**200 mm wafer prealigner for our wafer prober**

**Why**
- The handler's robot puts wafers down at any angle and slightly off centre. The prober needs the notch at a set angle and must know the offset, which the robot can correct itself.

**Performance**
- 200 mm notched wafers, 0.725 mm thick, up to 5 mm off centre
- Notch at its angle within 3 s of the wafer being put down
- Errors within 0.3° and 0.3 mm
- If power and vacuum fail, the wafer stays held until it is at rest

**Fit** (mm; from the wafer's axis, x right, y rear)
- Wafer's back rests 23 above the mounting face
- Three low-head M8 bolts from above: (-139,-134), (122,-134), (-58.5,38)
- At most 340 wide, 230 deep, 50 above and 100 below the mounting face; 5 kg
- The robot enters from the rear right, 2 above the rest height, then lowers. Its hand needs 7 free under the wafer in the quarter right and rear of the axis, and passes round anything up to 45 across on the axis
- At the front left, a place for our camera carrier (20 N), which clamps on a 19 mm miniature optical dovetail, at least 60 long, running front to rear

**Supplies**
- 24 V DC, 1 A at most, through a 15-pin D-sub
- Vacuum 60 kPa below atmosphere, hose of 1/8 inch bore. The robot's hand shares it, so an empty unit may draw at most 4 l/min
- Our controller commands the motion and evaluates the readings

**Environment and care**
- Clean air, 18 to 28 °C
- Nothing may rub or carry grease above the wafer
- Surfaces facing the wafer can be wiped. What comes off for this goes back without adjustment

**Business**
- 150 a year
- Unit cost aim: €1,800 for parts and assembly

---

Sizes are in mm. x, y and heights count from the chuck's axis and the base plate's top face. The mounting face is at -19 and the wafer's back at +4.

**What the wafer asks**

1. **Sweep and speed.** A wafer 5 off centre sweeps a radius of 105. I choose 60 rpm: one turn to read the rim and up to one more to place the notch take 2 s of the 3 s.
2. **Torque.** The wafer's inertia is 0.5 × 0.053 kg × (0.1 m)² = 0.000265 kg m². Reaching 6.28 rad/s in 0.1 s asks 0.017 N m of the grip.

**Holding the wafer without hiding its rim**

3. **A small vacuum chuck.** Edge grippers would cover part of the rim, and a full-face chuck would block the light. A chuck of 40.5 passes inside the robot's hand. Its five ring grooves, 1.6 wide, have an area of 2π × 57.5 × 1.6 = 578 mm², so they hold with 578 × 0.06 = 35 N. At a friction of 0.2 and a mean radius of 13 this passes 0.09 N m. The chuck is hard anodised 6061, lapped flat.
4. **No lift and no centring stage.** The robot lowers the wafer and corrects the offset, so one rotary axis is enough. The base has a field lowered by 4.5, which leaves the hand 8.5.

**Seeing the edge within 26 mm of headroom**

5. **Lamp above, array below.** The wafer's shadow is read, because a shadow does not depend on the wafer's coating. The 1:1 rod lens array needs 32 between wafer and sensor, while only 50 - 23.7 = 26 is free above the wafer. The optics therefore go below, in an insert through a slot in the base, and the flat lamp goes above.
6. **Resolution.** A line of 2048 cells is lit over radii 92 to 117; the rim needs 95 to 105. At 2140 clocks and 5 MHz a line takes 0.43 ms, or 0.15° of rotation. The rim moves 0.27 in that time, so about seven lines cross the notch.
7. **A bridge on two sides.** The lamp could hang on a single arm, but the camera rail needs a stiff place too. The bridge stands on walls at the left and front and is open to the robot. Its underside is at +9, 4.3 over the seated wafer, and its passage has a radius of 107. With 20 N at the rail's free end, the section at the front rail screw sees 20 × 50 = 1000 N mm. On the 16.6 × 5.5 left beside the hole this is 12 MPa.

**Turning it within 100 mm of depth**

8. **Motor beside the spindle.** A motor in line would end too low: the spindle housing reaches 55 below the mounting face, and about 20 of coupling and 38 of motor make 113. A direct-drive motor with encoder could be flatter, but would take too much of the €1,800. A size 17 stepper therefore stands beside the housing and drives through a 3 mm pitch belt, 15 to 60 teeth. An eighth step is 0.9 / 8 / 4 = 0.028° at the chuck.
9. **Play and lost steps.** Scan and alignment turn the same way, so the seals' drag keeps the belt on one flank. The drive gives 0.9 N m running, some fifty times the wafer's 0.017, so I leave out the encoder; the seals' drag, which adds to that load, is to be measured. A notched disc in a light barrier checks the step count each turn.
10. **Belt close to the motor.** On a flat bracket the belt would run 23.5 from the motor's face, past the end of its 20 mm shaft. The motor is sunk 14.5 into the bracket, which brings the belt to 9. The belt's 50 N then load the shaft with 0.45 N m, of 0.56 allowed.

**Bringing vacuum into a turning shaft**

11. **Seals between the bearings.** A rotary union on the spindle's tail would add length where only 10 are left. Two spring-energised PTFE lip seals stand in the housing instead, and run dry on a ground stainless spindle. Bearings 6802 and 6901 sit 48.5 apart outside them, preloaded to 30 N by a wave washer.
12. **Safe at rest.** Without current the valve joins chuck and supply. A check valve shuts if the supply fails.
13. **Limited draw.** A 0.6 orifice passes about 0.28 mm² × 200 m/s × 0.8 = 2.7 l/min with the chuck open. It lies on the supply side, so venting bypasses it.

**A frame for a unit of 5 kg at most**

14. **Two plates.** The base is 19 thick, in 6061. A 12 mm drive plate under it closes the chuck's recess and carries the spindle. It covers only that corner and weighs 0.37 kg. At full size it would weigh about 1.6 kg, for which the limit of 5 kg leaves little room.

**Making 150 a year without tooling**

- Milled 6061: base, drive plate, bridge, rail, motor bracket, manifold, lead clamps. A casting would need a pattern and still the same milling.
- Turned: spindle (303, then ground), housing, chuck, pulley, belt flange, spacer, lead bush (acetal). The housing's bearing and seal seats are bored from their own ends with a short bar.
- Laser-cut: lamp shield and folded belt guard (5052), index disc (304).
- Milled plastic: sensor insert (antistatic polycarbonate), diffuser (opal acrylic), valve cover (acetal).
- Bought: motor, small pulley, belt, bearings, seals, valve, vacuum fittings, sensors, optics, fasteners. The three circuit boards are made to our layout.

**Assembly**

1. Press dowels and lead bush into the base; screw on the drive plate.
2. Bond the optics into the insert; fit it, then the sensor board.
3. Build spindle, seals and bearings into the housing as a cartridge. Screw it under the drive plate; fit chip screen and chuck.
4. Fit posts, bracket with motor, pulleys and belt. Draw the motor back until a plucked span gives 250 Hz; close the guard.
5. Fit manifold, valve, cover, suction filter and interface board.
6. Build the lamp into the bridge, thread its lead through the bush, screw the bridge down, clamp the lead and fit the rail.
7. Connect harnesses and hoses, test for leaks, calibrate with a reference wafer.

**Check against the brief**

- Wafer 5 off centre: met, 2 left at the bridge's foot. Entry 2 high: met, 2.3 left above.
- 3 s: about 2.4 s by calculation, with 0.15 s for the grip and 0.1 s for each ramp; to be tested.
- 0.3° and 0.3 mm: to be tested. From 18 to 28 °C the 104 between axis and array grow by 104 × 0.000023 × 10 = 0.024, a small part of the 0.3.
- Held on failure: to be tested. An estimated stop in 30 ms asks 0.055 N m of the 0.09. The trapped vacuum need only outlast that stop.
- Wafer height: met, 4 + 19 = 23. Bolts: met, holes of 9 at the three places, with counterbores 6.5 deep for heads 5 high. The bridge covers the rear bolt, so it must come off for mounting.
- Envelope: met, 304.5 × 205 of 340 × 230, 44 of 50 above and 90 of 100 below.
- 5 kg: about 4 kg estimated; to be weighed.
- Robot's hand: met, 8.5 free for the 7 it needs, and a chuck of 40.5 inside its 45.
- Camera: length met, 75 of dovetail for the 60 asked. With 20 N on the rail the bridge bears 12 MPa, and 6061-T6 yields at about 270; a camera that reaches out sideways is to be tested.
- 24 V, 1 A: an estimated 12 W / 24 V = 0.5 A; to be tested.
- Connections: met, a 15-pin D-sub and a barb for hose of 1/8 inch bore. The pins for your controller are still to be assigned.
- 4 l/min: 2.7 by calculation; to be tested.
- Nothing rubbing above the wafer: met in operation; bearings, seals and belt lie below the wafer. The camera's carrier rubs on the rail only while it is being set.
- Cleaning: the bridge lifts off two dowels and its lead pays out 130. Base, optics and lamp shield then lie open to a cloth. Its return to place is to be tested.
- €1,800: not costed; quotes for 150 a year are needed before release. The stepper and belt, and parts cut from stock, serve it.

Trade-offs I accept: the lip seals wear, how fast is still to be tested, and changing them means removing guard, belt, pulley, motor bracket and nut and teaching the home angle again. The motor's shaft runs at 80% of its allowed bending load.

design.py (build123d, millimetres) builds the pieces and their assembly, and ends with product, the parts list, where each made piece names the folder of its shop programs. Its other words: bodies: what moves as one, the first standing still; joins: how the copies of a body hold; joints: a tree, each at 0 in the pose drawn; after: joints that move first; flexible: thin and springy; stops: copies that meet at the end of a range; couples: gears, screws, belts and cables; cables: drawn only; order: each copy with the way it comes from, and how far; show: about six seconds of the product at work; stands: false if it is held, hung or bolted down; mounted: what a wall, door or bench holds; part_of: the larger machine; in_place: wound, tied or threaded where it sits; carries: the load of its use; yearly: how many are made in a year; spec: the ratings, loads, sizes and flows of such a product; drives: what moves each axis; tools: tool points with their payload; harnesses: wires and cables with their ends, holds and runs, cut to length. Part 1 of 3:

FILE: design.py
"""Prealigner for 200 mm wafers: a vacuum chuck turns the wafer's rim between a lamp and a linear array."""

from math import asin, atan2, cos, degrees, pi, radians, sin, tan

from build123d import *


# x and y count from the chuck's axis; levels (_Z) from the base plate's top face.

# Threads: pitch, clearance hole, and the cap screw's head diameter and key
RAIL_THREAD, NUT_THREAD = 6.35, 10  # 1/4-20 UNC; M10 fine
PITCH = {2.5: 0.45, 3: 0.5, 4: 0.7, 5: 0.8, RAIL_THREAD: 1.27, NUT_THREAD: 0.75}
CLEAR = {2.5: 2.9, 3: 3.4, 4: 4.5, RAIL_THREAD: 6.8}
CAP_HEAD = {2.5: (4.5, 2), 3: (5.5, 2.5), 4: (7, 3), RAIL_THREAD: (9.5, 4.76)}
BUTTON_HEAD = {2.5: (4.7, 1.4, 1.5), 3: (5.7, 1.65, 2)}  # ISO 7380: diameter, height and key
FLAT_HEAD_D, SMALL_KEY = 6.72, 2  # ISO 10642, M3
SMALL_HEAD, SMALL_HEAD_SINK = (4.5, 1.5), 4.7  # a countersunk M3 for thin sheet: diameter and key; its countersink
TAP_DEPTH = {2.5: 6, 3: 7.5, 4: 7.5, 5: 5.5}  # blind holes
WASHER = {3: (3.2, 7, 0.5), 4: (4.3, 9, 0.8)}  # ISO 7089: bore, outside, thickness
M4_CBORE, WASHER_CBORE = 7.5, 9.5
EDGE, LEAD_IN, BORE_BREAK = 0.3, 0.5, 0.2  # chamfers of turned edges, of ends that enter a fit, and of reamed mouths
SLIP, GLUE_LINE = 0.02, 0.1  # play on a diameter; a bond's thickness

# Dowels, pressed into the base; their holes by diameter and depth
DOWEL_D, DOWEL_L, DOWEL_PROUD = 4, 12, 4
DOWEL_DRILL, DOWEL_PRESS, DOWEL_SLIP = (3.8, 11.5), (3.98, 10), (DOWEL_D + SLIP, 10)
DOWEL_SLOT = (6, 4.05)  # length and width, for the second dowel of each pair

WAFER_D, WAFER_KG = 200, 0.053  # SEMI M1
VACUUM_BAR = -0.6

# Base plate
BASE_T = 19
BASE_LEFT, BASE_RIGHT, BASE_FRONT, BASE_REAR = -170.5, 107, -139, 44
TAB_LEFT, TAB_REAR = -75, 50.5
LUG_FRONT, LUG_REAR, LUG_RIGHT, LUG_CHAMFER = -154.5, -122.5, 134, 6
RELIEF_LEFT, RELIEF_RIGHT, RELIEF_R, INSIDE_R = -111, 74, 4, 7
DIAGONAL, DIAGONAL_OFF = 32.5, 29  # the slanted edge's angle, and its distance from the axis
FIELD_R, FIELD_DEPTH = 30.5, 4.5  # the robot's hand sinks into this field
RECESS_D, RECESS_GAP = 59, 15
MOUNT_HOLES = [(-139, -134), (122, -134), (-58.5, 38)]  # the third is reached with the bridge lifted
MOUNT_D, MOUNT_MOUTH, MOUNT_CBORE, MOUNT_DEPTH = 9, 10, 18, 6.5  # ISO 273 medium, for the prober's low-head M8 bolts, DIN 7984
DECK_SCREWS = [(-27.5, 28), (54.5, -11.5), (49, -35.5), (36.5, -47.5), (12, -53)]  # the first two lie in the field
HOLE_MOUTH = 4.4
SLOT_Y, SLOT_W, SLOT_END, SLOT_R = -41.5, 6.5, -6, 1.6
WINDOW_AT, WINDOW_W, WINDOW_L, WINDOW_R = (-8.5, -96.5), 47, 71.5, 3.2

# Drive plate: the floor of the recess, and a ledge along the slanted edge
LEDGE_OFF = 35
DECK_T = 12
DECK_LEFT, DECK_FRONT, DECK_R = -36, -84, 5.5
DECK_STEPS = [(-3.5, -30), (20, -67)]  # inside corners that clear sensor and valve
DECK_DOWELS = [(-27, -23.5), (90, -60)]
DECK_Z = -BASE_T - DECK_T

# Bridge: stands on a wall at its left and front, and the wafer passes under it
BRIDGE_LEFT, BRIDGE_RIGHT, BRIDGE_FRONT, BRIDGE_REAR = -120, -35, -109, 40
BRIDGE_H, WING_H = 15.5, 13
BAND_X, BAND_W, BAND_RISE = (BRIDGE_LEFT + BRIDGE_RIGHT) / 2, 23, 0.3
BAND_LEFT, BAND_RIGHT = BAND_X - BAND_W / 2, BAND_X + BAND_W / 2
RAIL_X = -76  # centre line of the rail and of the four shield screws
BRIDGE_INSET = 4.5
BRIDGE_SCREWS = [(BRIDGE_LEFT + BRIDGE_INSET, BRIDGE_REAR - BRIDGE_INSET),
                 (BRIDGE_LEFT + BRIDGE_INSET, BRIDGE_FRONT + BRIDGE_INSET),
                 (BRIDGE_RIGHT - BRIDGE_INSET, BRIDGE_FRONT + BRIDGE_INSET)]
SCALLOP_X, SCALLOP_R, SCALLOP_DEPTH = -61, 10, 1.2
CEILING_Z, BRIDGE_WALL, BRIDGE_SEAT_Z = 10, 9.5, 4
BRIDGE_DOWELS = [(BAND_X, BRIDGE_FRONT + BRIDGE_INSET), (BRIDGE_LEFT + BRIDGE_INSET, 20)]  # it goes back in place after cleaning
BRIDGE_DOWEL_PROUD, BRIDGE_SLOT_DEPTH = 2.5, 4  # so short that the bridge lifts off tilted
SWEEP_R = WAFER_D / 2 + 7  # room for a wafer that lies off centre
SHIELD_AT, SHIELD_PITCH, SHIELD_SCREW_L = (RAIL_X, -30), (50.5, 118), 8  # the screws' tips stand proud of the bridge
SHIELD_W, SHIELD_L, SHIELD_T, SHIELD_R, APERTURE_PLAY = 66, 130, 1, 6, 0.3

# Rail: 19 mm miniature optical dovetail
RAIL_AT, RAIL_W, RAIL_L, RAIL_H, RAIL_PITCH = (RAIL_X, -77), 19, 75, 9.5, 25.4
RAIL_FOOT, RAIL_LAND, RAIL_CBORE = 3.2, 0.8, 10.5
RAIL_RELIEF_W, RAIL_RELIEF_DEPTH = 12.7, 0.5
DOVETAIL, RAIL_SEAT, RAIL_SCREW_L = 60, 1.5, 7.9
RAIL_NECK = RAIL_W - 2 * (RAIL_H - RAIL_LAND - RAIL_FOOT) / tan(radians(DOVETAIL))
RAIL_HOLES = [(RAIL_AT[0], RAIL_AT[1] + (k - 0.5) * RAIL_PITCH) for k in range(3)]
RIB_W, RIB_R, RIB_Z = 10, 4, CEILING_Z - SHIELD_T  # under the bridge: it lengthens the rail screws' threads

# Lamp: a row of LEDs behind an opal diffuser, in a pocket of the bridge
LAMP_AT, LAMP_L, LAMP_W, LAMP_R, LAMP_PLAY = (-99.5, -51.5), 36, 31, 3, 0.2
LAMP_BOARD_T, DIFFUSER_T, DIFFUSER_WALL, TROUGH_W, TROUGH_R = 0.8, 2.6, 1.5, 6, 2
LAMP_PLUG_AT, PLUG_ROOM_W, PLUG_ROOM_Y = (-90.5, -63.5), 9, (-82, -59)  # a side-entry header, outside the wafer's sweep
LED_ROW, RESISTOR_ROOM = (2.5, SLOT_Y - LAMP_AT[1]), (14, 12)  # the row's middle, from the lamp's; the room in front of it
LAMP_PAD, PAD_POCKET = (12, 1), (13, 0.7)  # diameter and height; the foam is squeezed by 30%
GLOW_W = TROUGH_W + 2 * DIFFUSER_WALL
LAMP_ROOF_Z = CEILING_Z + DIFFUSER_T + LAMP_BOARD_T
LAMP_POCKET_LEFT, LAMP_POCKET_R = LAMP_AT[0] - LAMP_L / 2 - LAMP_PLAY, LAMP_R + LAMP_PLAY

# The lamp's lead is clamped by its jacket in the bridge and under the base. Between the clamps it slides in a bush and hangs in a loop,
# which pays out 130 mm when the bridge is laid aside
LAMP_LEAD_AT, LEAD_D, LEAD_L = (-108, -62), 3, 220
BUSH_SEAT, BUSH_PRESS, BUSH_BORE, BUSH_HEAD_D, BUSH_HEAD_H = 9, 0.08, 6, 11, 12  # the head reaches past the interface board's edge
BUSH_MOUTHS = (1.2, 2)  # radii, above and below
CLAMP_L, CLAMP_W, CLAMP_H, CLAMP_R, CLAMP_PITCH = 16, 6, 4, 1, 9.5
CLAMP_GROOVE, CLAMP_SQUEEZE = 3.2, 0.5
CLAMP_GAP = LEAD_D - CLAMP_SQUEEZE
BRIDGE_CLAMP_Y, BOSS_Z, BOSS_W, BOSS_PLAY, CLAMP_ROOM_FRONT = -77, 6, 8, 1, -86
BASE_CLAMP_AT = (-146, -59)
SERVICE_LOOP = [(-108, -62, -40), (-112, -60, -75), (-128, -56, -95), (-138, -56, -78), (-130, -59, -36)]
LEAD_TURN = [(-86.5, -85, 6), (-89.5, -92.5, 5), (-97, -96, 4.5), (-105, -92.5, 4.5)]  # from the lamp's plug to the first clamp
LEAD_TAIL = [(-161, -61, -33), (-140, -74, -50)]  # from the second clamp to the board's plug

# Sensor insert
INSERT_TOP_Z, INSERT_PLAY = -1, 0.2
EYES_X, GUIDE_D = [-25.5, -16, -12], 2  # light guides of detector, emitter, detector: is a wafer there?
BAFFLES_X, BAFFLE_W, BAFFLE_DEPTH = [-22.5, *EYES_X[1:]], 2.5, 0.5
TRAP_X, TRAP_W, TRAP_DEPTH = -35.5, 10, 6
GUIDE_L, GUIDE_BORE = 20, GUIDE_D + GLUE_LINE
GUIDE_Z = INSERT_TOP_Z - BAFFLE_DEPTH - GUIDE_L
EYE_D, EYE_H, EYE_TIP_Z, EYE_BORE = 3, 4, GUIDE_Z - 0.5, 3.4  # T-1 packages, 3.2 across at most, under the guides
FLANGE_LEFT, FLANGE_RIGHT, FLANGE_FRONT, FLANGE_REAR, FLANGE_T, FLANGE_R = -132, -4.5, -56, -32, 11, 3
APRON_LEFT, APRON_FRONT = -35, -64.5  # the flange reaches under the gap behind the cover
INSERT_SCREWS = [(-21.5, -49.5), (-125, -44)]
INSERT_DOWELS = [(-95, -52), (-45, -52)]
INSERT_SCREW_L = 25  # its tip ends flush with the base
INSERT_SEAT_Z = WASHER[4][2] - INSERT_SCREW_L
SENSOR_Z = -BASE_T - FLANGE_T

# Edge sensor: filter, 1:1 rod lens array and a CMOS line of 2048 cells, lit from radius 92 to 117. A line takes 2140 clocks, 0.43 ms
# at 5 MHz: at 60 rpm the rim is read every 0.27 mm, seven times across the notch, whose two flanks then give its angle
ARRAY_X, ARRAY_L, ARRAY_W, ARRAY_H = -95, 41.6, 9.8, 3
ARRAY_ROWS, PIN_PITCH, ROW_PINS = 10.16, 2.54, 12  # DIP-24
HEAD_L, HEAD_W, HEAD_R, HEAD_INSET, NECK_R = 48, 12, 3.5, 2.5, 2.2
LENS_L, LENS_W, LENS_H, LENS_Z = 33, 4, 14, -19
FILTER_L, FILTER_W, FILTER_T = 38, 7.8, 1
FILTER_SEAT, SLIT_W = (40, 8.2, 1.5), 3  # length, width and corner radius; the light path under the lens
BOARD_T, BOARD_R, BOARD_HOLE, LEAD_HOLE = 1.6, 3, 3.2, 0.9
CHAMBER_PLAY, CHAMBER_R = 1, 2.5
CHAMBER_Z = SENSOR_Z + ARRAY_H + CHAMBER_PLAY
SENSOR_BOARD_LEFT = -120
SENSOR_BOARD_SCREWS = [(-115, -52), (-68, -36), (-34, -52), (-8.5, -50)]

# Chuck
CHUCK_D, CHUCK_Z, CHUCK_RIM, PORT_D = 40.5, 4, 15, 3
RINGS, RING_FIRST, RING_LAST, RING_W, SPOKE_W, GROOVE_DEPTH = 5, 5, 18, 1.6, 1.6, 1
SPOKE_TURN = -17.5  # from the set screw
CHUCK_HUB_D, CHUCK_HUB_Z, CHUCK_SEAT_Z, CHUCK_SET_Z, CHUCK_SET_L = 24, -17.5, -2, -13.5, 6
SCREEN = (7, 11.8, 0.9)  # rim of a gauze disc on the spindle's nose, which keeps chips from the seals; the gauze is left out
RING_RADII = [RING_FIRST + k * (RING_LAST - RING_FIRST) / (RINGS - 1) for k in range(RINGS)]

# Spindle
NOSE_D, NOSE_Z, NOSE_SEAL_Z = 12, -3, -7
COLLAR_D, TAIL_D, SPINDLE_BORE, FLAT_W, FLAT_DEPTH = 17.5, 8, 5, 5, 0.6
JOURNAL_FIT = 0.01
UNDERCUT_W, UNDERCUT_DEPTH, TAIL_CENTRE_D, NOSE_CENTRE_D = 1, 0.25, 3.2, 6  # the grinding wheel's run-outs, and 60 degree centres
UPPER_BEARING, UPPER_Z = (15, 24, 5), -25  # 6802: bore, outside, width; both have C3 play, shields and cleanroom grease
LOWER_BEARING, LOWER_Z = (12, 24, 6), -74  # 6901
INNER_RING, RING_GAP = 0.32, 0.25
PORT_Z, CHANNEL_D, CHANNEL_W = -45, 13, 4
CORD, GLAND_W, STATIC_GLAND = 1.5, 2, 1.25  # the chuck's O-ring: cord; groove width and depth
BYPASS_W, BYPASS_DEPTH = 4, 0.5  # a recess in a bore keeps a passing seal off a cross hole's edge
SEAL_RAMP = 20  # angle of the seals' lead-ins
WAVE_WASHER = (19, 23.6, 0.8)
SPACER_D, SPACER_BORE, SPACER_H = 15.5, 10.1, 3
NUT_D, NUT_H, NUT_SLOT = 18, 5, (1.8, 3)
THREAD_RELIEF_D, THREAD_RELIEF_W = 8.8, 1.5
COLLAR_Z, JOURNAL_TOP_Z, JOURNAL_END_Z = UPPER_Z + UPPER_BEARING[2], LOWER_Z + LOWER_BEARING[2], LOWER_Z + EDGE
SPINDLE_BORE_Z = PORT_Z - CHANNEL_W / 2
SPACER_Z = LOWER_Z - SPACER_H
TAIL_Z = SPACER_Z - NUT_H - 1
UPPER_JOURNAL = UPPER_BEARING[0] + JOURNAL_FIT  # k6
LOWER_JOURNAL = LOWER_BEARING[0] - JOURNAL_FIT  # g6: the nut clamps this ring, and without the nut the spindle lifts out by hand

# Rotary vacuum joint: two PTFE lip seals stand in the housing and run dry on the spindle's ground track
SEAL_D, SEAL_SEAT, SEAL_W = 15, 21, 4
SEAL_PRESS, SEAL_WALL, LIP_T, LIP_LAND, HEEL_PLAY = 0.06, 1, 0.6, 1, 0.3
TRACK_D = SEAL_D - 2 * SLIP  # within h9; the upper bearing slides over it

# Spindle housing
HOUSING_D, HOUSING_TOP_Z, PILOT_D, SPIGOT_D, HOUSING_BORE = 40, -19.5, 32, 28, 17
HOUSING_FLANGE_D, HOUSING_FLANGE_T, FLANGE_PCD, FOOT_PCD = 58, 6, 49, 33.5
PORT_FACE, SPOT_FACE_D, GALLERY_D, PORT_TURN = 19, 12, 2.5, -45
UPPER_SEAT, LOWER_SEAT = UPPER_BEARING[1] + SLIP / 2, LOWER_BEARING[1] + SLIP / 2  # H7: the preload seats the upper ring, and the lower one slides
SHOULDER_Z, SEAL_SEAT_DEPTH = JOURNAL_TOP_Z + WAVE_WASHER[2], 6
UPPER_SEAL_Z, LOWER_SEAL_Z = UPPER_Z - SEAL_SEAT_DEPTH, SHOULDER_Z + SEAL_SEAT_DEPTH  # the air outside presses each seal onto this floor

# Belt drive, 3GT, 4 to 1, along the slanted edge. Scan and alignment turn the same way, so the seals' drag keeps the teeth on one flank;
# the index notch checks the count of steps at each turn
# The belt is set to 26 N a span (plucked, 250 Hz), so neither span slackens under the 50 N of the peak torque. The motor's shaft then
# bears 50 N at 9 mm from its face: 0.45 N m, of the 0.56 that it may (28 N at 20 mm)
BELT_OVERHANG = 9
BELT_PITCH, BELT_TEETH, BELT_W, BELT_BACK, CORD_OFFSET = 3, 96, 6, 1.26, 0.38
SPINDLE_TEETH, MOTOR_TEETH, CENTRES = 60, 15, 85
FLANK_R, FLANK_OFF, CREST_R, ROOT_R = 1.52, 0.61, 0.85, 0.25  # the 3GT belt tooth; its flanks' centres lie on the land, off its middle
FLANK_PLAY, TIP_R = 0.015, 0.3  # a pulley's groove follows that tooth, and its tips clear the tooth's roots
PULLEY_W, PULLEY_HUB_D, PULLEY_HUB_H = 7, 32, 7
PULLEY_HOLES, PULLEY_HOLE_D, PULLEY_HOLE_PCD = 6, 7, 43
BELT_FLANGE_D, BELT_FLANGE_BORE, BELT_FLANGE_T, BELT_FLANGE_LAND, FLARE = 61, 32, 2.5, 56.5, 10  # flat to the teeth's tips, then flared
FLARE_DEPTH = (BELT_FLANGE_D - BELT_FLANGE_LAND) / 2 * tan(radians(FLARE))
DISC_D, DISC_T, DISC_BORE, DISC_PILOT, DISC_PCD = 56, 1, 16, 15.8, 25
NOTCH_W, NOTCH_DEPTH, NOTCH_R = 8, 7, 0.5
DISC_Z = TAIL_Z - DISC_T
PULLEY_Z = DISC_Z - PULLEY_HUB_H - PULLEY_W
PULLEY_SET_H = PULLEY_W + PULLEY_HUB_H / 2
PULLEY_SET_Z = PULLEY_Z + PULLEY_SET_H
PINION_HUB_D, PINION_FLANGE_D, PINION_FLANGE_T = 14, 18, 1
PULLEY_SET_L, PINION_SET_L, SET_SCREW_TURNS = 12, 4, (0, 90)  # the first screw bears on the flat, the second on the round

# Motor, NEMA 17, and its bracket
MOTOR_W, MOTOR_L, MOTOR_HOLES, MOTOR_PILOT, MOTOR_PILOT_H, MOTOR_TAP = 42.3, 38, 31, 22, 2, 4.5
FRONT_BELL, REAR_BELL, BELL_CORNER, STATOR_CORNER = 8, 10, 4, 6
SHAFT_D, SHAFT_L, SHAFT_FLAT, SHAFT_FLAT_L = 5, 20, 2, 15
MOTOR_SOCKET, MOTOR_SOCKET_Z = (16, 6, 7), 33
BRACKET_BACK, BRACKET_END, BRACKET_W, BRACKET_T, BRACKET_R, BRACKET_BORE, TENSION = -32, 108, 64, 6, 2, 20.5, 2
POSTS, POST_AF, POST_L, STUD_L = [(100, -27), (100, 27)], 7, 40, 6
PILOT_PLAY, SPIGOT_PLAY = 0.2, 0.6  # across the motor's pilot; under the housing's spigot and the ring that slides in it
BRACKET_TOP_Z = DECK_Z - POST_L
BRACKET_Z = BRACKET_TOP_Z - BRACKET_T
CRADLE_X, CRADLE_FLOOR, MOTOR_SEAT_W, MOTOR_SEAT_R = 56, 3.5, 44, 5.5  # the bracket's thick end, in which the motor is sunk toward the belt
MOTOR_SEAT_X = CENTRES - TENSION - MOTOR_SEAT_W / 2
MOTOR_Z = PULLEY_Z + PULLEY_W / 2 + BELT_OVERHANG
CRADLE_Z = MOTOR_Z - CRADLE_FLOOR
SPIGOT_DEPTH = BRACKET_TOP_Z - LOWER_Z + SPIGOT_PLAY
INDEX_X, INDEX_HOLES, INDEX_SOCKET, SOCKET_PLAY = 36, 19, (6, 10, 8), 1
FORK_GAP, FORK_DEPTH, FORK_ARM, FORK_BACK, FORK_PLAY, EAR_W, EAR_T = 5, 8, 3.5, 4, 1, 7, 3

# Belt guard
GUARD_T, GUARD_R, GUARD_H, GUARD_PLAY, GUARD_SCREWS_X = 1.5, 1.5, 40, 0.5, (-20, 56)
GUARD_RELIEF, GUARD_GAP, GUARD_HOLE = 0.5, 0.3, 3.6  # corner reliefs reach past the bends; walls end short of each other
SHAFT_END_PLAY = 2
GUARD_Z = MOTOR_Z - SHAFT_L - SHAFT_END_PLAY - GUARD_T
GUARD_SCREWS_H = BRACKET_Z + BRACKET_T / 2 - GUARD_Z

# Pocket cover
COVER_W, COVER_L, COVER_CORNER, COVER_CHAMFER, COVER_CBORE = 44.5, 69, 1.5, 2, 5.5
COVER_SCREW_X, COVER_SCREW_PITCH = -23, 47.4
COVER_T, COVER_SEAT, COVER_LEDGE = 6, 3, 3.5  # its free side lies on a ledge in the window
COVER_SCREWS = [(COVER_SCREW_X, WINDOW_AT[1] + side * COVER_SCREW_PITCH / 2) for side in (1, -1)]

# Vacuum manifold and 3/2 valve under the cover
MANIFOLD_FACE, MANIFOLD_FRONT, MANIFOLD_STEP, MANIFOLD_REAR, MANIFOLD_Z = 1, -128, -92, -66, -44
WALL_W, FOOT_W, FOOT_T = 14, 14, 6
WALL_LEFT, WALL_RIGHT, FOOT_Z = COVER_SCREW_X - WALL_W / 2, COVER_SCREW_X + WALL_W / 2, -BASE_T - FOOT_T
MANIFOLD_SCREWS = [(-38, -73), (-38, -121)]
VALVE_X, VALVE_Y, VALVE_Z, VALVE_W, VALVE_PITCH, VALVE_PORT_D = -7, -110, -26, 15, 11, 2
VALVE_ENDS = (-19, 17, 41)  # front, start of the solenoid, rear
VALVE_PORTS = [-VALVE_PITCH, 0, VALVE_PITCH]  # vent, chuck, supply
GALLERIES, GALLERY_L = [(VALVE_X, VALVE_Y + y) for y in VALVE_PORTS], 14
VALVE_SCREWS = [(-5, -5.5), (5, 5.5)]
VALVE_SOCKET, VALVE_SOCKET_AT = (6, 8, 6), (0, 30, -5)
SPOOL_D, SPOOL_WAIST, SPOOL_ENDS, STROKE = 5, 1.8, (-14.5, 30), 2.5
VALVE_GLAND = (4.95, 0.8)  # keeps an O-ring 3 x 1 by its rim
OUTLET_Z, FITTING_AF, FITTING_HEX, FITTING_STUD = -33, 7, 3, 4
SUPPLY_BORE, HOSE_BORE, HOSE_D = 3.2, 2.5, 4  # the prober's hose of 1/8 inch bore; the hose to the spindle
BARB_L, BARB_SHANK, BARB_CREST = 7, 0.2, 1  # its length, and how much wider than the hose's bore it is
GAUGE_D, GAUGE_L, VENT_CONE = 9, 20, (3.2, 2.4, 8)
CHECK_D, CHECK_L = 8, 21
RESTRICTOR_L, ORIFICE_D, ORIFICE_L = 10, 0.6, 1  # an empty chuck draws 2.7 l/min through it

# Suction filter in the hose from the spindle, ahead of sensor, valve, check valve and orifice
SUCTION_AT, SUCTION_TURN, SUCTION_D, SUCTION_L = (23, -65), -63, 10, 40
SUCTION_WALL, SUCTION_BOWL_L, COLLET_D, COLLET_L = 1, 16, 8, 3
PUSH_IN_BORE, PUSH_IN_DEPTH = 4.1, 11  # a push-in socket for tube of 4: the hose passes collet and seal up to a stop
HOSE_STOP = SUCTION_L / 2 - PUSH_IN_DEPTH
HOLDER_H, HOLDER_W, HOLDER_WALL, HOLDER_MOUTH, HOLDER_CBORE = 13, 9, 1.5, 8.8, 6.2

# Interface board and tie mounts
INTERFACE_AT, INTERFACE_L, INTERFACE_W, INTERFACE_INSET = (-105, -96), 100, 56, 4
STANDOFF_AF, STANDOFF_L = 5.5, 8
D_SUB_INSET, D_SUB_HOLES, D_SUB_FLANGE, D_SUB_SHELL = 9.1, 33.3, (39.2, 12.5), (25.3, 8.4, 5.9)  # D-sub 15, IEC 60807-3
D_SUB_PINS = [(row * 1.42, (k - (count - 1) / 2) * 2.77) for row, count in ((1, 8), (-1, 7)) for k in range(count)]
INTERFACE_Z = -BASE_T - STANDOFF_L
INTERFACE_SCREWS = [(INTERFACE_AT[0] + i * (INTERFACE_L / 2 - INTERFACE_INSET), INTERFACE_AT[1] + j * (INTERFACE_W / 2 - INTERFACE_INSET))
                    for i in (-1, 1) for j in (-1, 1)]
TIE_MOUNTS = [(42, -98, -110), (31, -130, -165), (-38, -134, 180), (-43, -61, 180)]  # screw's x and y, and the way to the saddle
DECK_TIE_MOUNT = (28, -36, -150)
SADDLE_X, SADDLE_H, TIE_FOOT, TIE_MOUNT_W, TIE_SLOT = 8, 5, 2, 7, 4
HEADERS = {"J2": (-79, -118), "J3": (-60, -84), "J4": (-60, -104),  # motor, valve, vacuum sensor
           "J5": (-78, -73), "J6": (-95, -74), "J7": (-113.5, -78)}  # index sensor, sensor board, lamp

# Frames
BASE = Pos(0, 0, -GUARD_Z)
SLANT = Rot(0, 0, -DIAGONAL)  # x along the slanted edge, y toward it
DRIVE = BASE * SLANT
HOUSING = DRIVE * Rot(0, 0, PORT_TURN)
SPINDLE = DRIVE * Rot(0, 0, 90)  # the chuck's set screw faces the gap in the recess
FLIP, ALONG_X = Rot(180, 0, 0), Rot(0, 90, 0)
VALVE_SEAT = Pos(VALVE_X, VALVE_Y, VALVE_Z)
BRIDGE_CLAMP = Pos(LAMP_LEAD_AT[0], BRIDGE_CLAMP_Y, BOSS_Z) * Rot(0, 0, 90) * FLIP  # x along the lead, away from the lamp
BASE_CLAMP = Pos(*BASE_CLAMP_AT, -BASE_T) * Rot(0, 0, 180) * FLIP
UP, DOWN = (Align.CENTER, Align.CENTER, Align.MIN), (Align.CENTER, Align.CENTER, Align.MAX)


# Features. Holes go down from the current locations.

def bored(d, depth):
    Cylinder(d / 2, depth, align=DOWN, mode=Mode.SUBTRACT)


def drilled(d, depth):
    bored(d, depth)
    with Locations((0, 0, -depth)):
        Cone(0, d / 2, 0.3 * d, align=DOWN, mode=Mode.SUBTRACT)


def tapped(d):
    drilled(d - PITCH[d], TAP_DEPTH[d] + 3 * PITCH[d])
    bored(d, TAP_DEPTH[d])


def doweled(fit):
    drilled(*DOWEL_DRILL)
    bored(*fit)


def centred(d):
    Cone(0, d / 2, d / 2 / tan(radians(30)), align=DOWN, mode=Mode.SUBTRACT)


def on_level(points, z, turn=Location()):
    return [Pos(p[0], p[1], z) * turn for p in points]


def bolt_circle(pcd, z, turn=Location()):
    return [Rot(0, 0, angle) * Pos(pcd / 2, 0, z) * turn for angle in (60, 180, 300)]


def set_screw_places(radii, z):
    return [Rot(0, 0, turn) * Pos(r, 0, z) * ALONG_X for turn, r in zip(SET_SCREW_TURNS, radii)]


def clamp_screws(clamp, z=0):
    return [clamp * Pos(0, side * CLAMP_PITCH / 2, z) for side in (1, -1)]


def grid(at, pitch_x, pitch_y):
    return [(at[0] + i * pitch_x / 2, at[1] + j * pitch_y / 2) for i in (-1, 1) for j in (-1, 1)]


def span(x0, x1, y0, y1, r=0, mode=Mode.ADD):
    """A rectangle between its edges."""
    with Locations(((x0 + x1) / 2, (y0 + y1) / 2)):
        if r:
            RectangleRounded(x1 - x0, y1 - y0, r, mode=mode)
        else:
            Rectangle(x1 - x0, y1 - y0, mode=mode)


def step(d, z0, z1, mode=Mode.ADD):
    """One diameter of a turned half section."""
    span(0, d / 2, z0, z1, mode=mode)


def groove(root_d, z, width):
    span(root_d / 2, root_d, z - width / 2, z + width / 2, mode=Mode.SUBTRACT)


def ramp_length(depth):
    return depth / tan(radians(SEAL_RAMP))


def seal_ramp(bore, z, depth, side):
    """A cone that leads an O-ring from z into the bore above (side 1) or below (-1)."""
    Polygon(*[(bore / 2, z), (bore / 2 + depth, z), (bore / 2, z + side * ramp_length(depth))][::side], align=None, mode=Mode.SUBTRACT)


def shaft_ramp(d, z, depth, side):
    """A cone that leads a seal's lip from z onto the shaft above (side 1) or below (-1)."""
    Polygon(*[(d / 2 - depth, z), (d / 2, z), (d / 2, z + side * ramp_length(depth))][::side], align=None, mode=Mode.SUBTRACT)


def dowel_slot(pair, mode=Mode.ADD):
    """Takes the second dowel and points at the first, so that their pitch is free."""
    (x0, y0), (x1, y1) = pair
    with Locations((x1, y1)):
        SlotOverall(*DOWEL_SLOT, rotation=degrees(atan2(y1 - y0, x1 - x0)), mode=mode)


def corners(sketch, points):
    return [sketch.vertices().sort_by_distance((*p, 0))[0] for p in points]


def slanted_edge(off):
    """Where a line along the diagonal, off from the axis, meets the right and the rear edge."""
    s, c = sin(radians(DIAGONAL)), cos(radians(DIAGONAL))
    return [(BASE_RIGHT, (off - BASE_RIGHT * s) / c), ((off - TAB_REAR * c) / s, TAB_REAR)]


def pitch_radius(teeth):
    return teeth * BELT_PITCH / (2 * pi)


def tooth_form(play=0):
    """A belt tooth and its mirror image, either side of the land at x = 0."""
    with BuildSketch() as form:
        with Locations((0, FLANK_OFF)):
            Circle(FLANK_R + play)
        with Locations((0, -FLANK_OFF)):
            Circle(FLANK_R + play, mode=Mode.INTERSECT)
        fillet(form.vertices(), CREST_R + play)
    return form.sketch


def toothed(teeth):
    """A timing pulley's outline."""
    tip, gap = pitch_radius(teeth) - CORD_OFFSET, tooth_form(FLANK_PLAY)
    with BuildSketch() as outline:
        Circle(tip)
        with PolarLocations(tip, teeth):
            add(gap, mode=Mode.SUBTRACT)
        fillet(outline.vertices().sort_by_distance((0, 0, 0))[-2 * teeth:], TIP_R)
    return outline.sketch


# Frame

def make_base_plate():
    relief = [(RELIEF_LEFT, BASE_FRONT), (RELIEF_RIGHT, BASE_FRONT)]
    lug_root, tab_root = (BASE_RIGHT, LUG_REAR), (TAB_LEFT, BASE_REAR)
    with BuildPart() as plate:
        with BuildSketch() as outline:
            Polygon((BASE_LEFT, LUG_FRONT), (RELIEF_LEFT, LUG_FRONT), *relief, (RELIEF_RIGHT, LUG_FRONT),
                    (LUG_RIGHT, LUG_FRONT), (LUG_RIGHT, LUG_REAR), lug_root, *slanted_edge(DIAGONAL_OFF),
                    (TAB_LEFT, TAB_REAR), tab_root, (BASE_LEFT, BASE_REAR), align=None)
            fillet(corners(outline, [*relief, tab_root]), RELIEF_R)
            fillet(corners(outline, [lug_root]), INSIDE_R)
        extrude(amount=-BASE_T)
        chamfer(plate.edges().group_by(Axis.Z)[-1].group_by(Axis.Y)[0], LUG_CHAMFER)
        with BuildSketch():  # lowered field
            span(-FIELD_R, 2 * BASE_RIGHT, -FIELD_R, 2 * TAB_REAR, FIELD_R)
        extrude(amount=-FIELD_DEPTH, mode=Mode.SUBTRACT)
        with BuildSketch():  # recess and its gap, window, sensor slot
            Circle(RECESS_D / 2)
            with Locations(SLANT * Pos(0, RECESS_D / 2)):
                Rectangle(RECESS_GAP, RECESS_GAP)
            with Locations((WINDOW_AT[0] - COVER_LEDGE / 2, WINDOW_AT[1])):
                RectangleRounded(WINDOW_W - COVER_LEDGE, WINDOW_L, WINDOW_R)
            span(ARRAY_X, SLOT_END, SLOT_Y - SLOT_W / 2, SLOT_Y + SLOT_W / 2, SLOT_R)
            with Locations((ARRAY_X, SLOT_Y)):
                RectangleRounded(HEAD_L, HEAD_W, HEAD_R)
            with Locations(LAMP_LEAD_AT):
                Circle(BUSH_SEAT / 2)
        extrude(amount=-BASE_T, mode=Mode.SUBTRACT)
        with BuildSketch(), Locations(WINDOW_AT):  # the cover's pocket
            RectangleRounded(WINDOW_W, WINDOW_L, WINDOW_R)
        extrude(amount=-COVER_T, mode=Mode.SUBTRACT)
        with Locations(*MOUNT_HOLES):
            bored(MOUNT_CBORE, MOUNT_DEPTH)
        with Locations(*on_level(MOUNT_HOLES, -MOUNT_DEPTH)):
            CounterSinkHole(MOUNT_D / 2, MOUNT_MOUTH / 2, counter_sink_angle=90)
        with Locations(*on_level(DECK_SCREWS[:2], -FIELD_DEPTH), *on_level(DECK_SCREWS[2:], 0)):
            CounterSinkHole((4 - PITCH[4]) / 2, HOLE_MOUTH / 2, counter_sink_angle=90)
        with Locations(INSERT_SCREWS[0]):
            CounterSinkHole(4 / 2, HOLE_MOUTH / 2, counter_sink_angle=90)
        # Tapped and dowel holes
        with Locations(*on_level(BRIDGE_SCREWS, 0), *on_level([*DECK_SCREWS, *MANIFOLD_SCREWS, INSERT_SCREWS[1]], -BASE_T, FLIP)):
            tapped(4)
        with Locations(*on_level(INTERFACE_SCREWS + TIE_MOUNTS, -BASE_T, FLIP)):
            tapped(3)
        with Locations(*clamp_screws(BASE_CLAMP)):
            tapped(2.5)
        with Locations(*on_level(BRIDGE_DOWELS, 0), *on_level(DECK_DOWELS + INSERT_DOWELS, -BASE_T, FLIP)):
            doweled(DOWEL_PRESS)
    return plate.part


def make_drive_plate():
    (x1, y1), (x2, y2) = DECK_STEPS
    hidden = [(DECK_LEFT, y1), (x1, y1), (x1, y2), (x2, y2), (x2, DECK_FRONT), (BASE_RIGHT, DECK_FRONT)]
    with BuildPart() as plate:
        with BuildSketch() as outline:
            Polygon(*hidden, *slanted_edge(LEDGE_OFF), (DECK_LEFT, TAB_REAR), align=None)
            fillet(corners(outline, hidden), DECK_R)
            Circle(PILOT_D / 2, mode=Mode.SUBTRACT)
            with Locations(DECK_DOWELS[0]):
                Circle(DOWEL_SLIP[0] / 2, mode=Mode.SUBTRACT)
            dowel_slot(DECK_DOWELS, Mode.SUBTRACT)
        extrude(amount=DECK_T)
        # Holes from below
        with Locations(*on_level(DECK_SCREWS, 0, FLIP)):
            CounterBoreHole(CLEAR[4] / 2, M4_CBORE / 2, DECK_T / 2)
        with Locations(SLANT * Rot(0, 0, PORT_TURN)), Locations(*bolt_circle(FLANGE_PCD, 0, FLIP)):
            tapped(4)
        with Locations(SLANT), Locations(*on_level(POSTS, 0, FLIP)):
            tapped(4)
        with Locations(*on_level([DECK_TIE_MOUNT, SUCTION_AT], 0, FLIP)):
            tapped(3)
    return plate.part


# Bridge, lamp and rail

def rib(play=0):
    """Takes the rib's outline out of a sketch, from the bridge's front to the second rail screw."""
    SlotCenterPoint((RAIL_X, BRIDGE_FRONT), RAIL_HOLES[1], RIB_W + 2 * play, mode=Mode.SUBTRACT)


def clamp_boss(play=0):
    """Takes the outline of the lead clamp's boss out of a sketch, from the bridge's left to the clamp's inner screw."""
    SlotCenterPoint((BRIDGE_LEFT, BRIDGE_CLAMP_Y), (LAMP_LEAD_AT[0] + CLAMP_PITCH / 2, BRIDGE_CLAMP_Y), BOSS_W + 2 * play, mode=Mode.SUBTRACT)


def plug_room(r, mode=Mode.SUBTRACT):
    span(LAMP_PLUG_AT[0] - PLUG_ROOM_W / 2, LAMP_PLUG_AT[0] + PLUG_ROOM_W / 2, *PLUG_ROOM_Y, r, mode)


def make_bridge():
    with BuildPart() as bridge:
        with BuildSketch(Plane.XZ.offset(-BRIDGE_REAR)):
            Polygon((BRIDGE_LEFT, 0), (BRIDGE_RIGHT, 0), (BRIDGE_RIGHT, WING_H), (BAND_RIGHT, WING_H), (BAND_RIGHT, BRIDGE_H),
                    (BAND_LEFT, BRIDGE_H), (BAND_LEFT - BAND_RISE, BRIDGE_H - BAND_RISE), (BRIDGE_LEFT, BRIDGE_H - BAND_RISE), align=None)
        extrude(amount=BRIDGE_REAR - BRIDGE_FRONT)
        with Locations((SCALLOP_X, BRIDGE_REAR + SCALLOP_R - SCALLOP_DEPTH, BRIDGE_H)):
            bored(2 * SCALLOP_R, BRIDGE_H)
        with BuildSketch() as passage:  # the wafer's passage
            span(BRIDGE_LEFT + BRIDGE_WALL, 0, BRIDGE_FRONT + BRIDGE_WALL, SWEEP_R, BRIDGE_WALL)
            Circle(SWEEP_R)
            clamp_boss()
            fillet(corners(passage, [(BRIDGE_LEFT + BRIDGE_WALL, BRIDGE_CLAMP_Y + side * BOSS_W / 2) for side in (1, -1)]), LAMP_POCKET_R)
        extrude(amount=RIB_Z, mode=Mode.SUBTRACT)
        with BuildSketch() as ceiling:
            add(passage.sketch)
            rib()
            fillet(corners(ceiling, [(RAIL_X + side * RIB_W / 2, BRIDGE_FRONT + BRIDGE_WALL) for side in (1, -1)]), RIB_R)
        extrude(amount=CEILING_Z, mode=Mode.SUBTRACT)
        with BuildSketch():  # lamp pocket
            with Locations(LAMP_AT):
                RectangleRounded(LAMP_L + 2 * LAMP_PLAY, LAMP_W + 2 * LAMP_PLAY, LAMP_POCKET_R)
            plug_room(LAMP_POCKET_R, Mode.ADD)
        extrude(amount=LAMP_ROOF_Z, mode=Mode.SUBTRACT)
        with BuildSketch():  # room for the clamp; it keeps the foot away from the lead
            span(LAMP_POCKET_LEFT, LAMP_PLUG_AT[0], CLAMP_ROOM_FRONT, LAMP_AT[1], LAMP_POCKET_R)
        extrude(amount=BOSS_Z, mode=Mode.SUBTRACT)
        with Locations(*clamp_screws(BRIDGE_CLAMP)):
            tapped(2.5)
        with Locations(Pos(*LAMP_AT, LAMP_ROOF_Z) * FLIP):
            bored(*PAD_POCKET)
        with Locations(*on_level(BRIDGE_SCREWS, BRIDGE_H)):
            CounterBoreHole(CLEAR[4] / 2, M4_CBORE / 2, BRIDGE_H - BRIDGE_SEAT_Z)
        with Locations(Pos(*BRIDGE_DOWELS[0]) * FLIP):
            doweled(DOWEL_SLIP)
        with BuildSketch():
            dowel_slot(BRIDGE_DOWELS)
        extrude(amount=BRIDGE_SLOT_DEPTH, mode=Mode.SUBTRACT)
        with Locations(*grid(SHIELD_AT, *SHIELD_PITCH)):
            Hole(3 / 2)
        with Locations(*RAIL_HOLES):
            Hole(RAIL_THREAD / 2)
    return bridge.part


def make_rail():
    half, neck, flank_top = RAIL_W / 2, RAIL_NECK / 2, RAIL_H - RAIL_LAND
    with BuildPart() as rail:
        with BuildSketch(Plane.XZ):
            Polygon((0, 0), (half, 0), (half, RAIL_FOOT), (neck, RAIL_FOOT), (half, flank_top), (half, RAIL_H), (0, RAIL_H), align=None)
            mirror(about=Plane.YZ)
            with Locations((0, RAIL_H - RAIL_RELIEF_DEPTH / 2)):
                Trapezoid(RAIL_RELIEF_W, RAIL_RELIEF_DEPTH, 45, rotation=180, mode=Mode.SUBTRACT)
        extrude(amount=RAIL_L / 2, both=True)
        with Locations((0, 0, RAIL_H)), GridLocations(0, RAIL_PITCH, 1, 2):
            CounterBoreHole(CLEAR[RAIL_THREAD] / 2, RAIL_CBORE / 2, RAIL_H - RAIL_SEAT)
    return rail.part


def make_lamp_shield():
    """Carries the diffuser and masks its light to a line; its screws lie flush over the wafer's passage"""
    with BuildPart() as shield:
        with BuildSketch():
            RectangleRounded(SHIELD_W, SHIELD_L, SHIELD_R)
            with Locations((LAMP_AT[0] - SHIELD_AT[0], SLOT_Y - SHIELD_AT[1])):
                RectangleRounded(LAMP_L + 2 * APERTURE_PLAY, GLOW_W + 2 * APERTURE_PLAY, SHIELD_T, mode=Mode.SUBTRACT)
            with Locations(-Vector(SHIELD_AT)):
                rib(APERTURE_PLAY)
                clamp_boss(BOSS_PLAY)
                plug_room(SHIELD_T)
        extrude(amount=SHIELD_T)
        with Locations(FLIP), GridLocations(*SHIELD_PITCH, 2, 2):
            CounterSinkHole(CLEAR[3] / 2, SMALL_HEAD_SINK / 2, counter_sink_angle=90)
    return shield.part


def make_diffuser():
    """An opal tray that lies on the shield; a foam pad presses the lamp board onto its rim"""
    with BuildPart() as diffuser:
        with BuildSketch():
            RectangleRounded(LAMP_L, LAMP_W, LAMP_R)
            with Locations(-Vector(LAMP_AT)):  # the rim bears the board on both sides of the header
                plug_room(TROUGH_R)
        extrude(amount=DIFFUSER_T)
        with BuildSketch(), Locations((0, LED_ROW[1])):  # window, flush with the shield
            RectangleRounded(LAMP_L, GLOW_W, LAMP_R)
        extrude(amount=-SHIELD_T)
        with BuildSketch(), Locations((0, LED_ROW[1])):  # trough in which the beams merge
            RectangleRounded(LAMP_L - 2 * DIFFUSER_WALL, TROUGH_W, TROUGH_R)
        extrude(amount=DIFFUSER_T, mode=Mode.SUBTRACT)
        with BuildSketch(Plane.XY.offset(DIFFUSER_WALL)), Locations(LED_ROW):  # room for the resistors
            RectangleRounded(*RESISTOR_ROOM, TROUGH_R, align=(Align.CENTER, Align.MAX))
        extrude(amount=DIFFUSER_T, mode=Mode.SUBTRACT)
    return diffuser.part


def make_lamp_board():
    """Two strings of eight infrared LEDs"""
    with BuildPart() as board:
        with BuildSketch():
            RectangleRounded(LAMP_L, LAMP_W, LAMP_R)
        extrude(amount=LAMP_BOARD_T)
    return board.part


def make_lamp_pad():
    with BuildPart() as pad:
        Cylinder(LAMP_PAD[0] / 2, LAMP_PAD[1], align=DOWN)
    return pad.part


def make_lead_clamp():
    """Its feet seat when the lead's jacket is squeezed by a sixth"""
    with BuildPart() as clamp:
        with BuildSketch():
            RectangleRounded(CLAMP_W, CLAMP_L, CLAMP_R)
        extrude(amount=CLAMP_H)
        Box(CLAMP_W, CLAMP_GROOVE, CLAMP_GAP, align=UP, mode=Mode.SUBTRACT)
        with Locations(*clamp_screws(Location())):
            Hole(CLEAR[2.5] / 2)
    return clamp.part


def make_lead_bush():
    """Pressed in from below, so that a pull on the lead seats its head; the origin is on that shoulder"""
    shank = BUSH_SEAT + BUSH_PRESS
    with BuildPart() as bush:
        with BuildSketch(Plane.XZ) as section:
            step(shank, 0, BASE_T)
            step(BUSH_HEAD_D, -BUSH_HEAD_H, 0)
            step(BUSH_BORE, -BUSH_HEAD_H, BASE_T, Mode.SUBTRACT)
            chamfer(corners(section, [(shank / 2, BASE_T), (BUSH_HEAD_D / 2, -BUSH_HEAD_H)]), EDGE)
            for z, r in zip((BASE_T, -BUSH_HEAD_H), BUSH_MOUTHS):
                fillet(corners(section, [(BUSH_BORE / 2, z)]), r)
        revolve(axis=Axis.Z)
    return bush.part


# Edge and presence sensors

def make_sensor_insert():
    half = SLOT_W / 2 - INSERT_PLAY
    eyes = [(x, SLOT_Y) for x in EYES_X]
    with BuildPart() as insert:
        with BuildSketch(Plane.XY.offset(SENSOR_Z)) as flange:
            span(FLANGE_LEFT, FLANGE_RIGHT, FLANGE_FRONT, FLANGE_REAR)
            span(APRON_LEFT, FLANGE_RIGHT, APRON_FRONT, FLANGE_REAR)
            fillet(flange.vertices(), FLANGE_R)
        extrude(amount=FLANGE_T)
        with BuildSketch(Plane.XY.offset(-BASE_T)) as blade:
            span(ARRAY_X, SLOT_END - 2 * INSERT_PLAY, SLOT_Y - half, SLOT_Y + half, SLOT_R)
            head_end = ARRAY_X + HEAD_L / 2 - HEAD_INSET
            span(ARRAY_X - HEAD_L / 2 + HEAD_INSET, head_end, SLOT_Y - HEAD_W / 2 + INSERT_PLAY, SLOT_Y + HEAD_W / 2 - INSERT_PLAY, LEAD_IN)
            fillet(corners(blade, [(head_end, SLOT_Y - half), (head_end, SLOT_Y + half)]), NECK_R)
        extrude(amount=BASE_T + INSERT_TOP_Z)
        with Locations(*[(x, SLOT_Y, INSERT_TOP_Z) for x in BAFFLES_X]):
            Box(BAFFLE_W, SLOT_W, BAFFLE_DEPTH, align=DOWN, mode=Mode.SUBTRACT)
        with Locations((TRAP_X, SLOT_Y, INSERT_TOP_Z)):
            Box(TRAP_W, SLOT_W, TRAP_DEPTH, align=DOWN, mode=Mode.SUBTRACT)
        with Locations(*on_level(eyes, SENSOR_Z, FLIP)):
            Hole(GUIDE_BORE / 2)
            drilled(EYE_BORE, GUIDE_Z - SENSOR_Z)
        # Seats of filter and lens, light path, and the array's chamber
        with BuildSketch(Plane.XY.offset(INSERT_TOP_Z)), Locations((ARRAY_X, SLOT_Y)):
            RectangleRounded(*FILTER_SEAT)
        extrude(amount=-FILTER_T, mode=Mode.SUBTRACT)
        with BuildSketch(Plane.XY.offset(INSERT_TOP_Z)), Locations((ARRAY_X, SLOT_Y)):
            SlotCenterToCenter(LENS_L, LENS_W + 2 * GLUE_LINE)
        extrude(amount=LENS_Z - INSERT_TOP_Z, mode=Mode.SUBTRACT)
        with BuildSketch(Plane.XY.offset(SENSOR_Z)), Locations((ARRAY_X, SLOT_Y)):
            SlotOverall(LENS_L, SLIT_W)
        extrude(amount=LENS_Z - SENSOR_Z, mode=Mode.SUBTRACT)
        with BuildSketch(Plane.XY.offset(SENSOR_Z)), Locations((ARRAY_X, SLOT_Y)):
            RectangleRounded(ARRAY_L + 2 * CHAMBER_PLAY, ARRAY_ROWS + 2 * CHAMBER_PLAY, CHAMBER_R)
        extrude(amount=CHAMBER_Z - SENSOR_Z, mode=Mode.SUBTRACT)
        # Dowel and screw holes
        with BuildSketch(Plane.XY.offset(SENSOR_Z)):
            with Locations(INSERT_DOWELS[0]):
                Circle(DOWEL_SLIP[0] / 2)
            dowel_slot(INSERT_DOWELS)
        extrude(amount=FLANGE_T, mode=Mode.SUBTRACT)
        with Locations(*on_level(INSERT_SCREWS, SENSOR_Z, FLIP)):
            CounterBoreHole(CLEAR[4] / 2, WASHER_CBORE / 2, INSERT_SEAT_Z - SENSOR_Z)
        with Locations(*on_level(SENSOR_BOARD_SCREWS, SENSOR_Z, FLIP)):
            bored(3, FLANGE_T)
    return insert.part

def make_sensor_board():
    """Its parts face down and its optics up, so y runs the other way"""
    with BuildPart() as board:
        with BuildSketch():
            span(SENSOR_BOARD_LEFT, FLANGE_RIGHT, -FLANGE_REAR, -FLANGE_FRONT, BOARD_R)
            with Locations(*[(x, -y) for x, y in SENSOR_BOARD_SCREWS]):
                Circle(BOARD_HOLE / 2, mode=Mode.SUBTRACT)
            with Locations((ARRAY_X, -SLOT_Y)), GridLocations(PIN_PITCH, ARRAY_ROWS, ROW_PINS, 2):
                Circle(LEAD_HOLE / 2, mode=Mode.SUBTRACT)
            with Locations(*[(x, -SLOT_Y) for x in EYES_X]), GridLocations(0, PIN_PITCH, 1, 2):
                Circle(LEAD_HOLE / 2, mode=Mode.SUBTRACT)
        extrude(amount=BOARD_T)
    return board.part


def make_linear_array():
    with BuildPart() as array:
        Box(ARRAY_L, ARRAY_W, ARRAY_H - 0.7, align=UP)
        Box(ARRAY_L - 3, ARRAY_W - 1, ARRAY_H, align=UP)  # window
        with Locations((0, 0, ARRAY_H / 2)), GridLocations(PIN_PITCH, ARRAY_ROWS, ROW_PINS, 2):
            Box(0.5, 0.5, 4.5, align=DOWN)
    return array.part


def make_eye():
    with BuildPart() as eye:
        with BuildSketch(Plane.XZ) as section:
            step(EYE_D, -EYE_H, 0)
            fillet(corners(section, [(EYE_D / 2, 0)]), EDGE)
        revolve(axis=Axis.Z)
        with Locations((0, 0, -EYE_H)), GridLocations(0, PIN_PITCH, 1, 2):
            Box(0.5, 0.4, EYE_TIP_Z - EYE_H - SENSOR_Z + BOARD_T + 1, align=DOWN)
    return eye.part


def make_light_guide():
    with BuildPart() as guide:
        Cylinder(GUIDE_D / 2, GUIDE_L, align=UP)
    return guide.part


def make_glass(length, width, height):
    with BuildPart() as glass:
        Box(length, width, height, align=UP)
    return glass.part


# Chuck and spindle

def make_chuck():
    """Takes a 200 mm wafer by its back."""
    with BuildPart() as chuck:
        with BuildSketch(Plane.XZ) as section:
            step(CHUCK_D, CHUCK_Z - CHUCK_RIM, CHUCK_Z)
            step(CHUCK_HUB_D, CHUCK_HUB_Z, CHUCK_Z - CHUCK_RIM)
            step(NOSE_D, CHUCK_HUB_Z, CHUCK_SEAT_Z, Mode.SUBTRACT)  # H7
            step(NOSE_D + 2 * BYPASS_DEPTH, CHUCK_SET_Z - BYPASS_W / 2, CHUCK_SET_Z + BYPASS_W / 2, Mode.SUBTRACT)
            seal_ramp(NOSE_D, CHUCK_SET_Z + BYPASS_W / 2, BYPASS_DEPTH, 1)
            step(PORT_D, CHUCK_HUB_Z, CHUCK_Z, Mode.SUBTRACT)
            chamfer(corners(section, [(CHUCK_D / 2, CHUCK_Z), (CHUCK_D / 2, CHUCK_Z - CHUCK_RIM), (CHUCK_HUB_D / 2, CHUCK_HUB_Z)]), EDGE)
            chamfer(corners(section, [(NOSE_D / 2, CHUCK_HUB_Z)]), LEAD_IN)
            for r in RING_RADII:
                span(r - RING_W / 2, r + RING_W / 2, CHUCK_Z - GROOVE_DEPTH, CHUCK_Z, mode=Mode.SUBTRACT)
        revolve(axis=Axis.Z)
        with BuildSketch(Plane.XY.offset(CHUCK_Z)):
            for turn in (SPOKE_TURN, SPOKE_TURN + 90):
                SlotCenterToCenter(2 * RING_RADII[-1], SPOKE_W, rotation=turn)
        extrude(amount=-GROOVE_DEPTH, mode=Mode.SUBTRACT)
        with Locations(Pos(CHUCK_HUB_D / 2, 0, CHUCK_SET_Z) * ALONG_X):
            bored(3, CHUCK_HUB_D / 2)
    return chuck.part


def make_spindle():
    """Hollow down to the ring channel amid the seals' track"""
    nose, tail = NOSE_D - SLIP, TAIL_D - SLIP
    with BuildPart() as spindle:
        with BuildSketch(Plane.XZ) as section:
            step(nose, CHUCK_HUB_Z, NOSE_Z)
            step(COLLAR_D, COLLAR_Z, CHUCK_HUB_Z)
            step(UPPER_JOURNAL, UPPER_Z, COLLAR_Z)
            step(TRACK_D, JOURNAL_TOP_Z, UPPER_Z)
            step(LOWER_JOURNAL, JOURNAL_END_Z, JOURNAL_TOP_Z)
            step(NUT_THREAD, TAIL_Z, JOURNAL_END_Z)
            step(tail, PULLEY_Z, TAIL_Z)
            chamfer(corners(section, [(nose / 2, NOSE_Z), (NUT_THREAD / 2, TAIL_Z), (tail / 2, PULLEY_Z)]), LEAD_IN)
            chamfer(corners(section, [(COLLAR_D / 2, CHUCK_HUB_Z), (LOWER_JOURNAL / 2, JOURNAL_END_Z)]), EDGE)
            groove(NOSE_D - 2 * STATIC_GLAND, NOSE_SEAL_Z, GLAND_W)
            shaft_ramp(TRACK_D, JOURNAL_TOP_Z, LEAD_IN, 1)
            groove(CHANNEL_D, PORT_Z, CHANNEL_W)
            for side in (1, -1):
                shaft_ramp(TRACK_D, PORT_Z + side * CHANNEL_W / 2, (TRACK_D - CHANNEL_D) / 2, side)
            groove(THREAD_RELIEF_D, JOURNAL_END_Z - THREAD_RELIEF_W / 2, THREAD_RELIEF_W)
            for d, shoulder, side in ((NOSE_D, CHUCK_HUB_Z, 1), (UPPER_BEARING[0], COLLAR_Z, -1), (LOWER_BEARING[0], JOURNAL_TOP_Z, -1)):
                groove(d - 2 * UNDERCUT_DEPTH, shoulder + side * UNDERCUT_W / 2, UNDERCUT_W)
        revolve(axis=Axis.Z)
        with Locations((0, 0, NOSE_Z)):
            drilled(SPINDLE_BORE, NOSE_Z - SPINDLE_BORE_Z)
            centred(NOSE_CENTRE_D)
        with Locations(Pos(0, 0, PULLEY_Z) * FLIP):
            centred(TAIL_CENTRE_D)
        with Locations(Pos(0, 0, PORT_Z) * ALONG_X):
            Hole(PORT_D / 2)
        # Flats for the set screws; a 7 mm spanner on the tail's pair holds against the nut
        for d, z, side in ((NOSE_D, CHUCK_SET_Z, 1), (TAIL_D, PULLEY_SET_Z, 1), (TAIL_D, PULLEY_SET_Z, -1)):
            with Locations((side * (d - FLAT_DEPTH), 0, z)):
                Box(d, d, FLAT_W, mode=Mode.SUBTRACT)
    return spindle.part
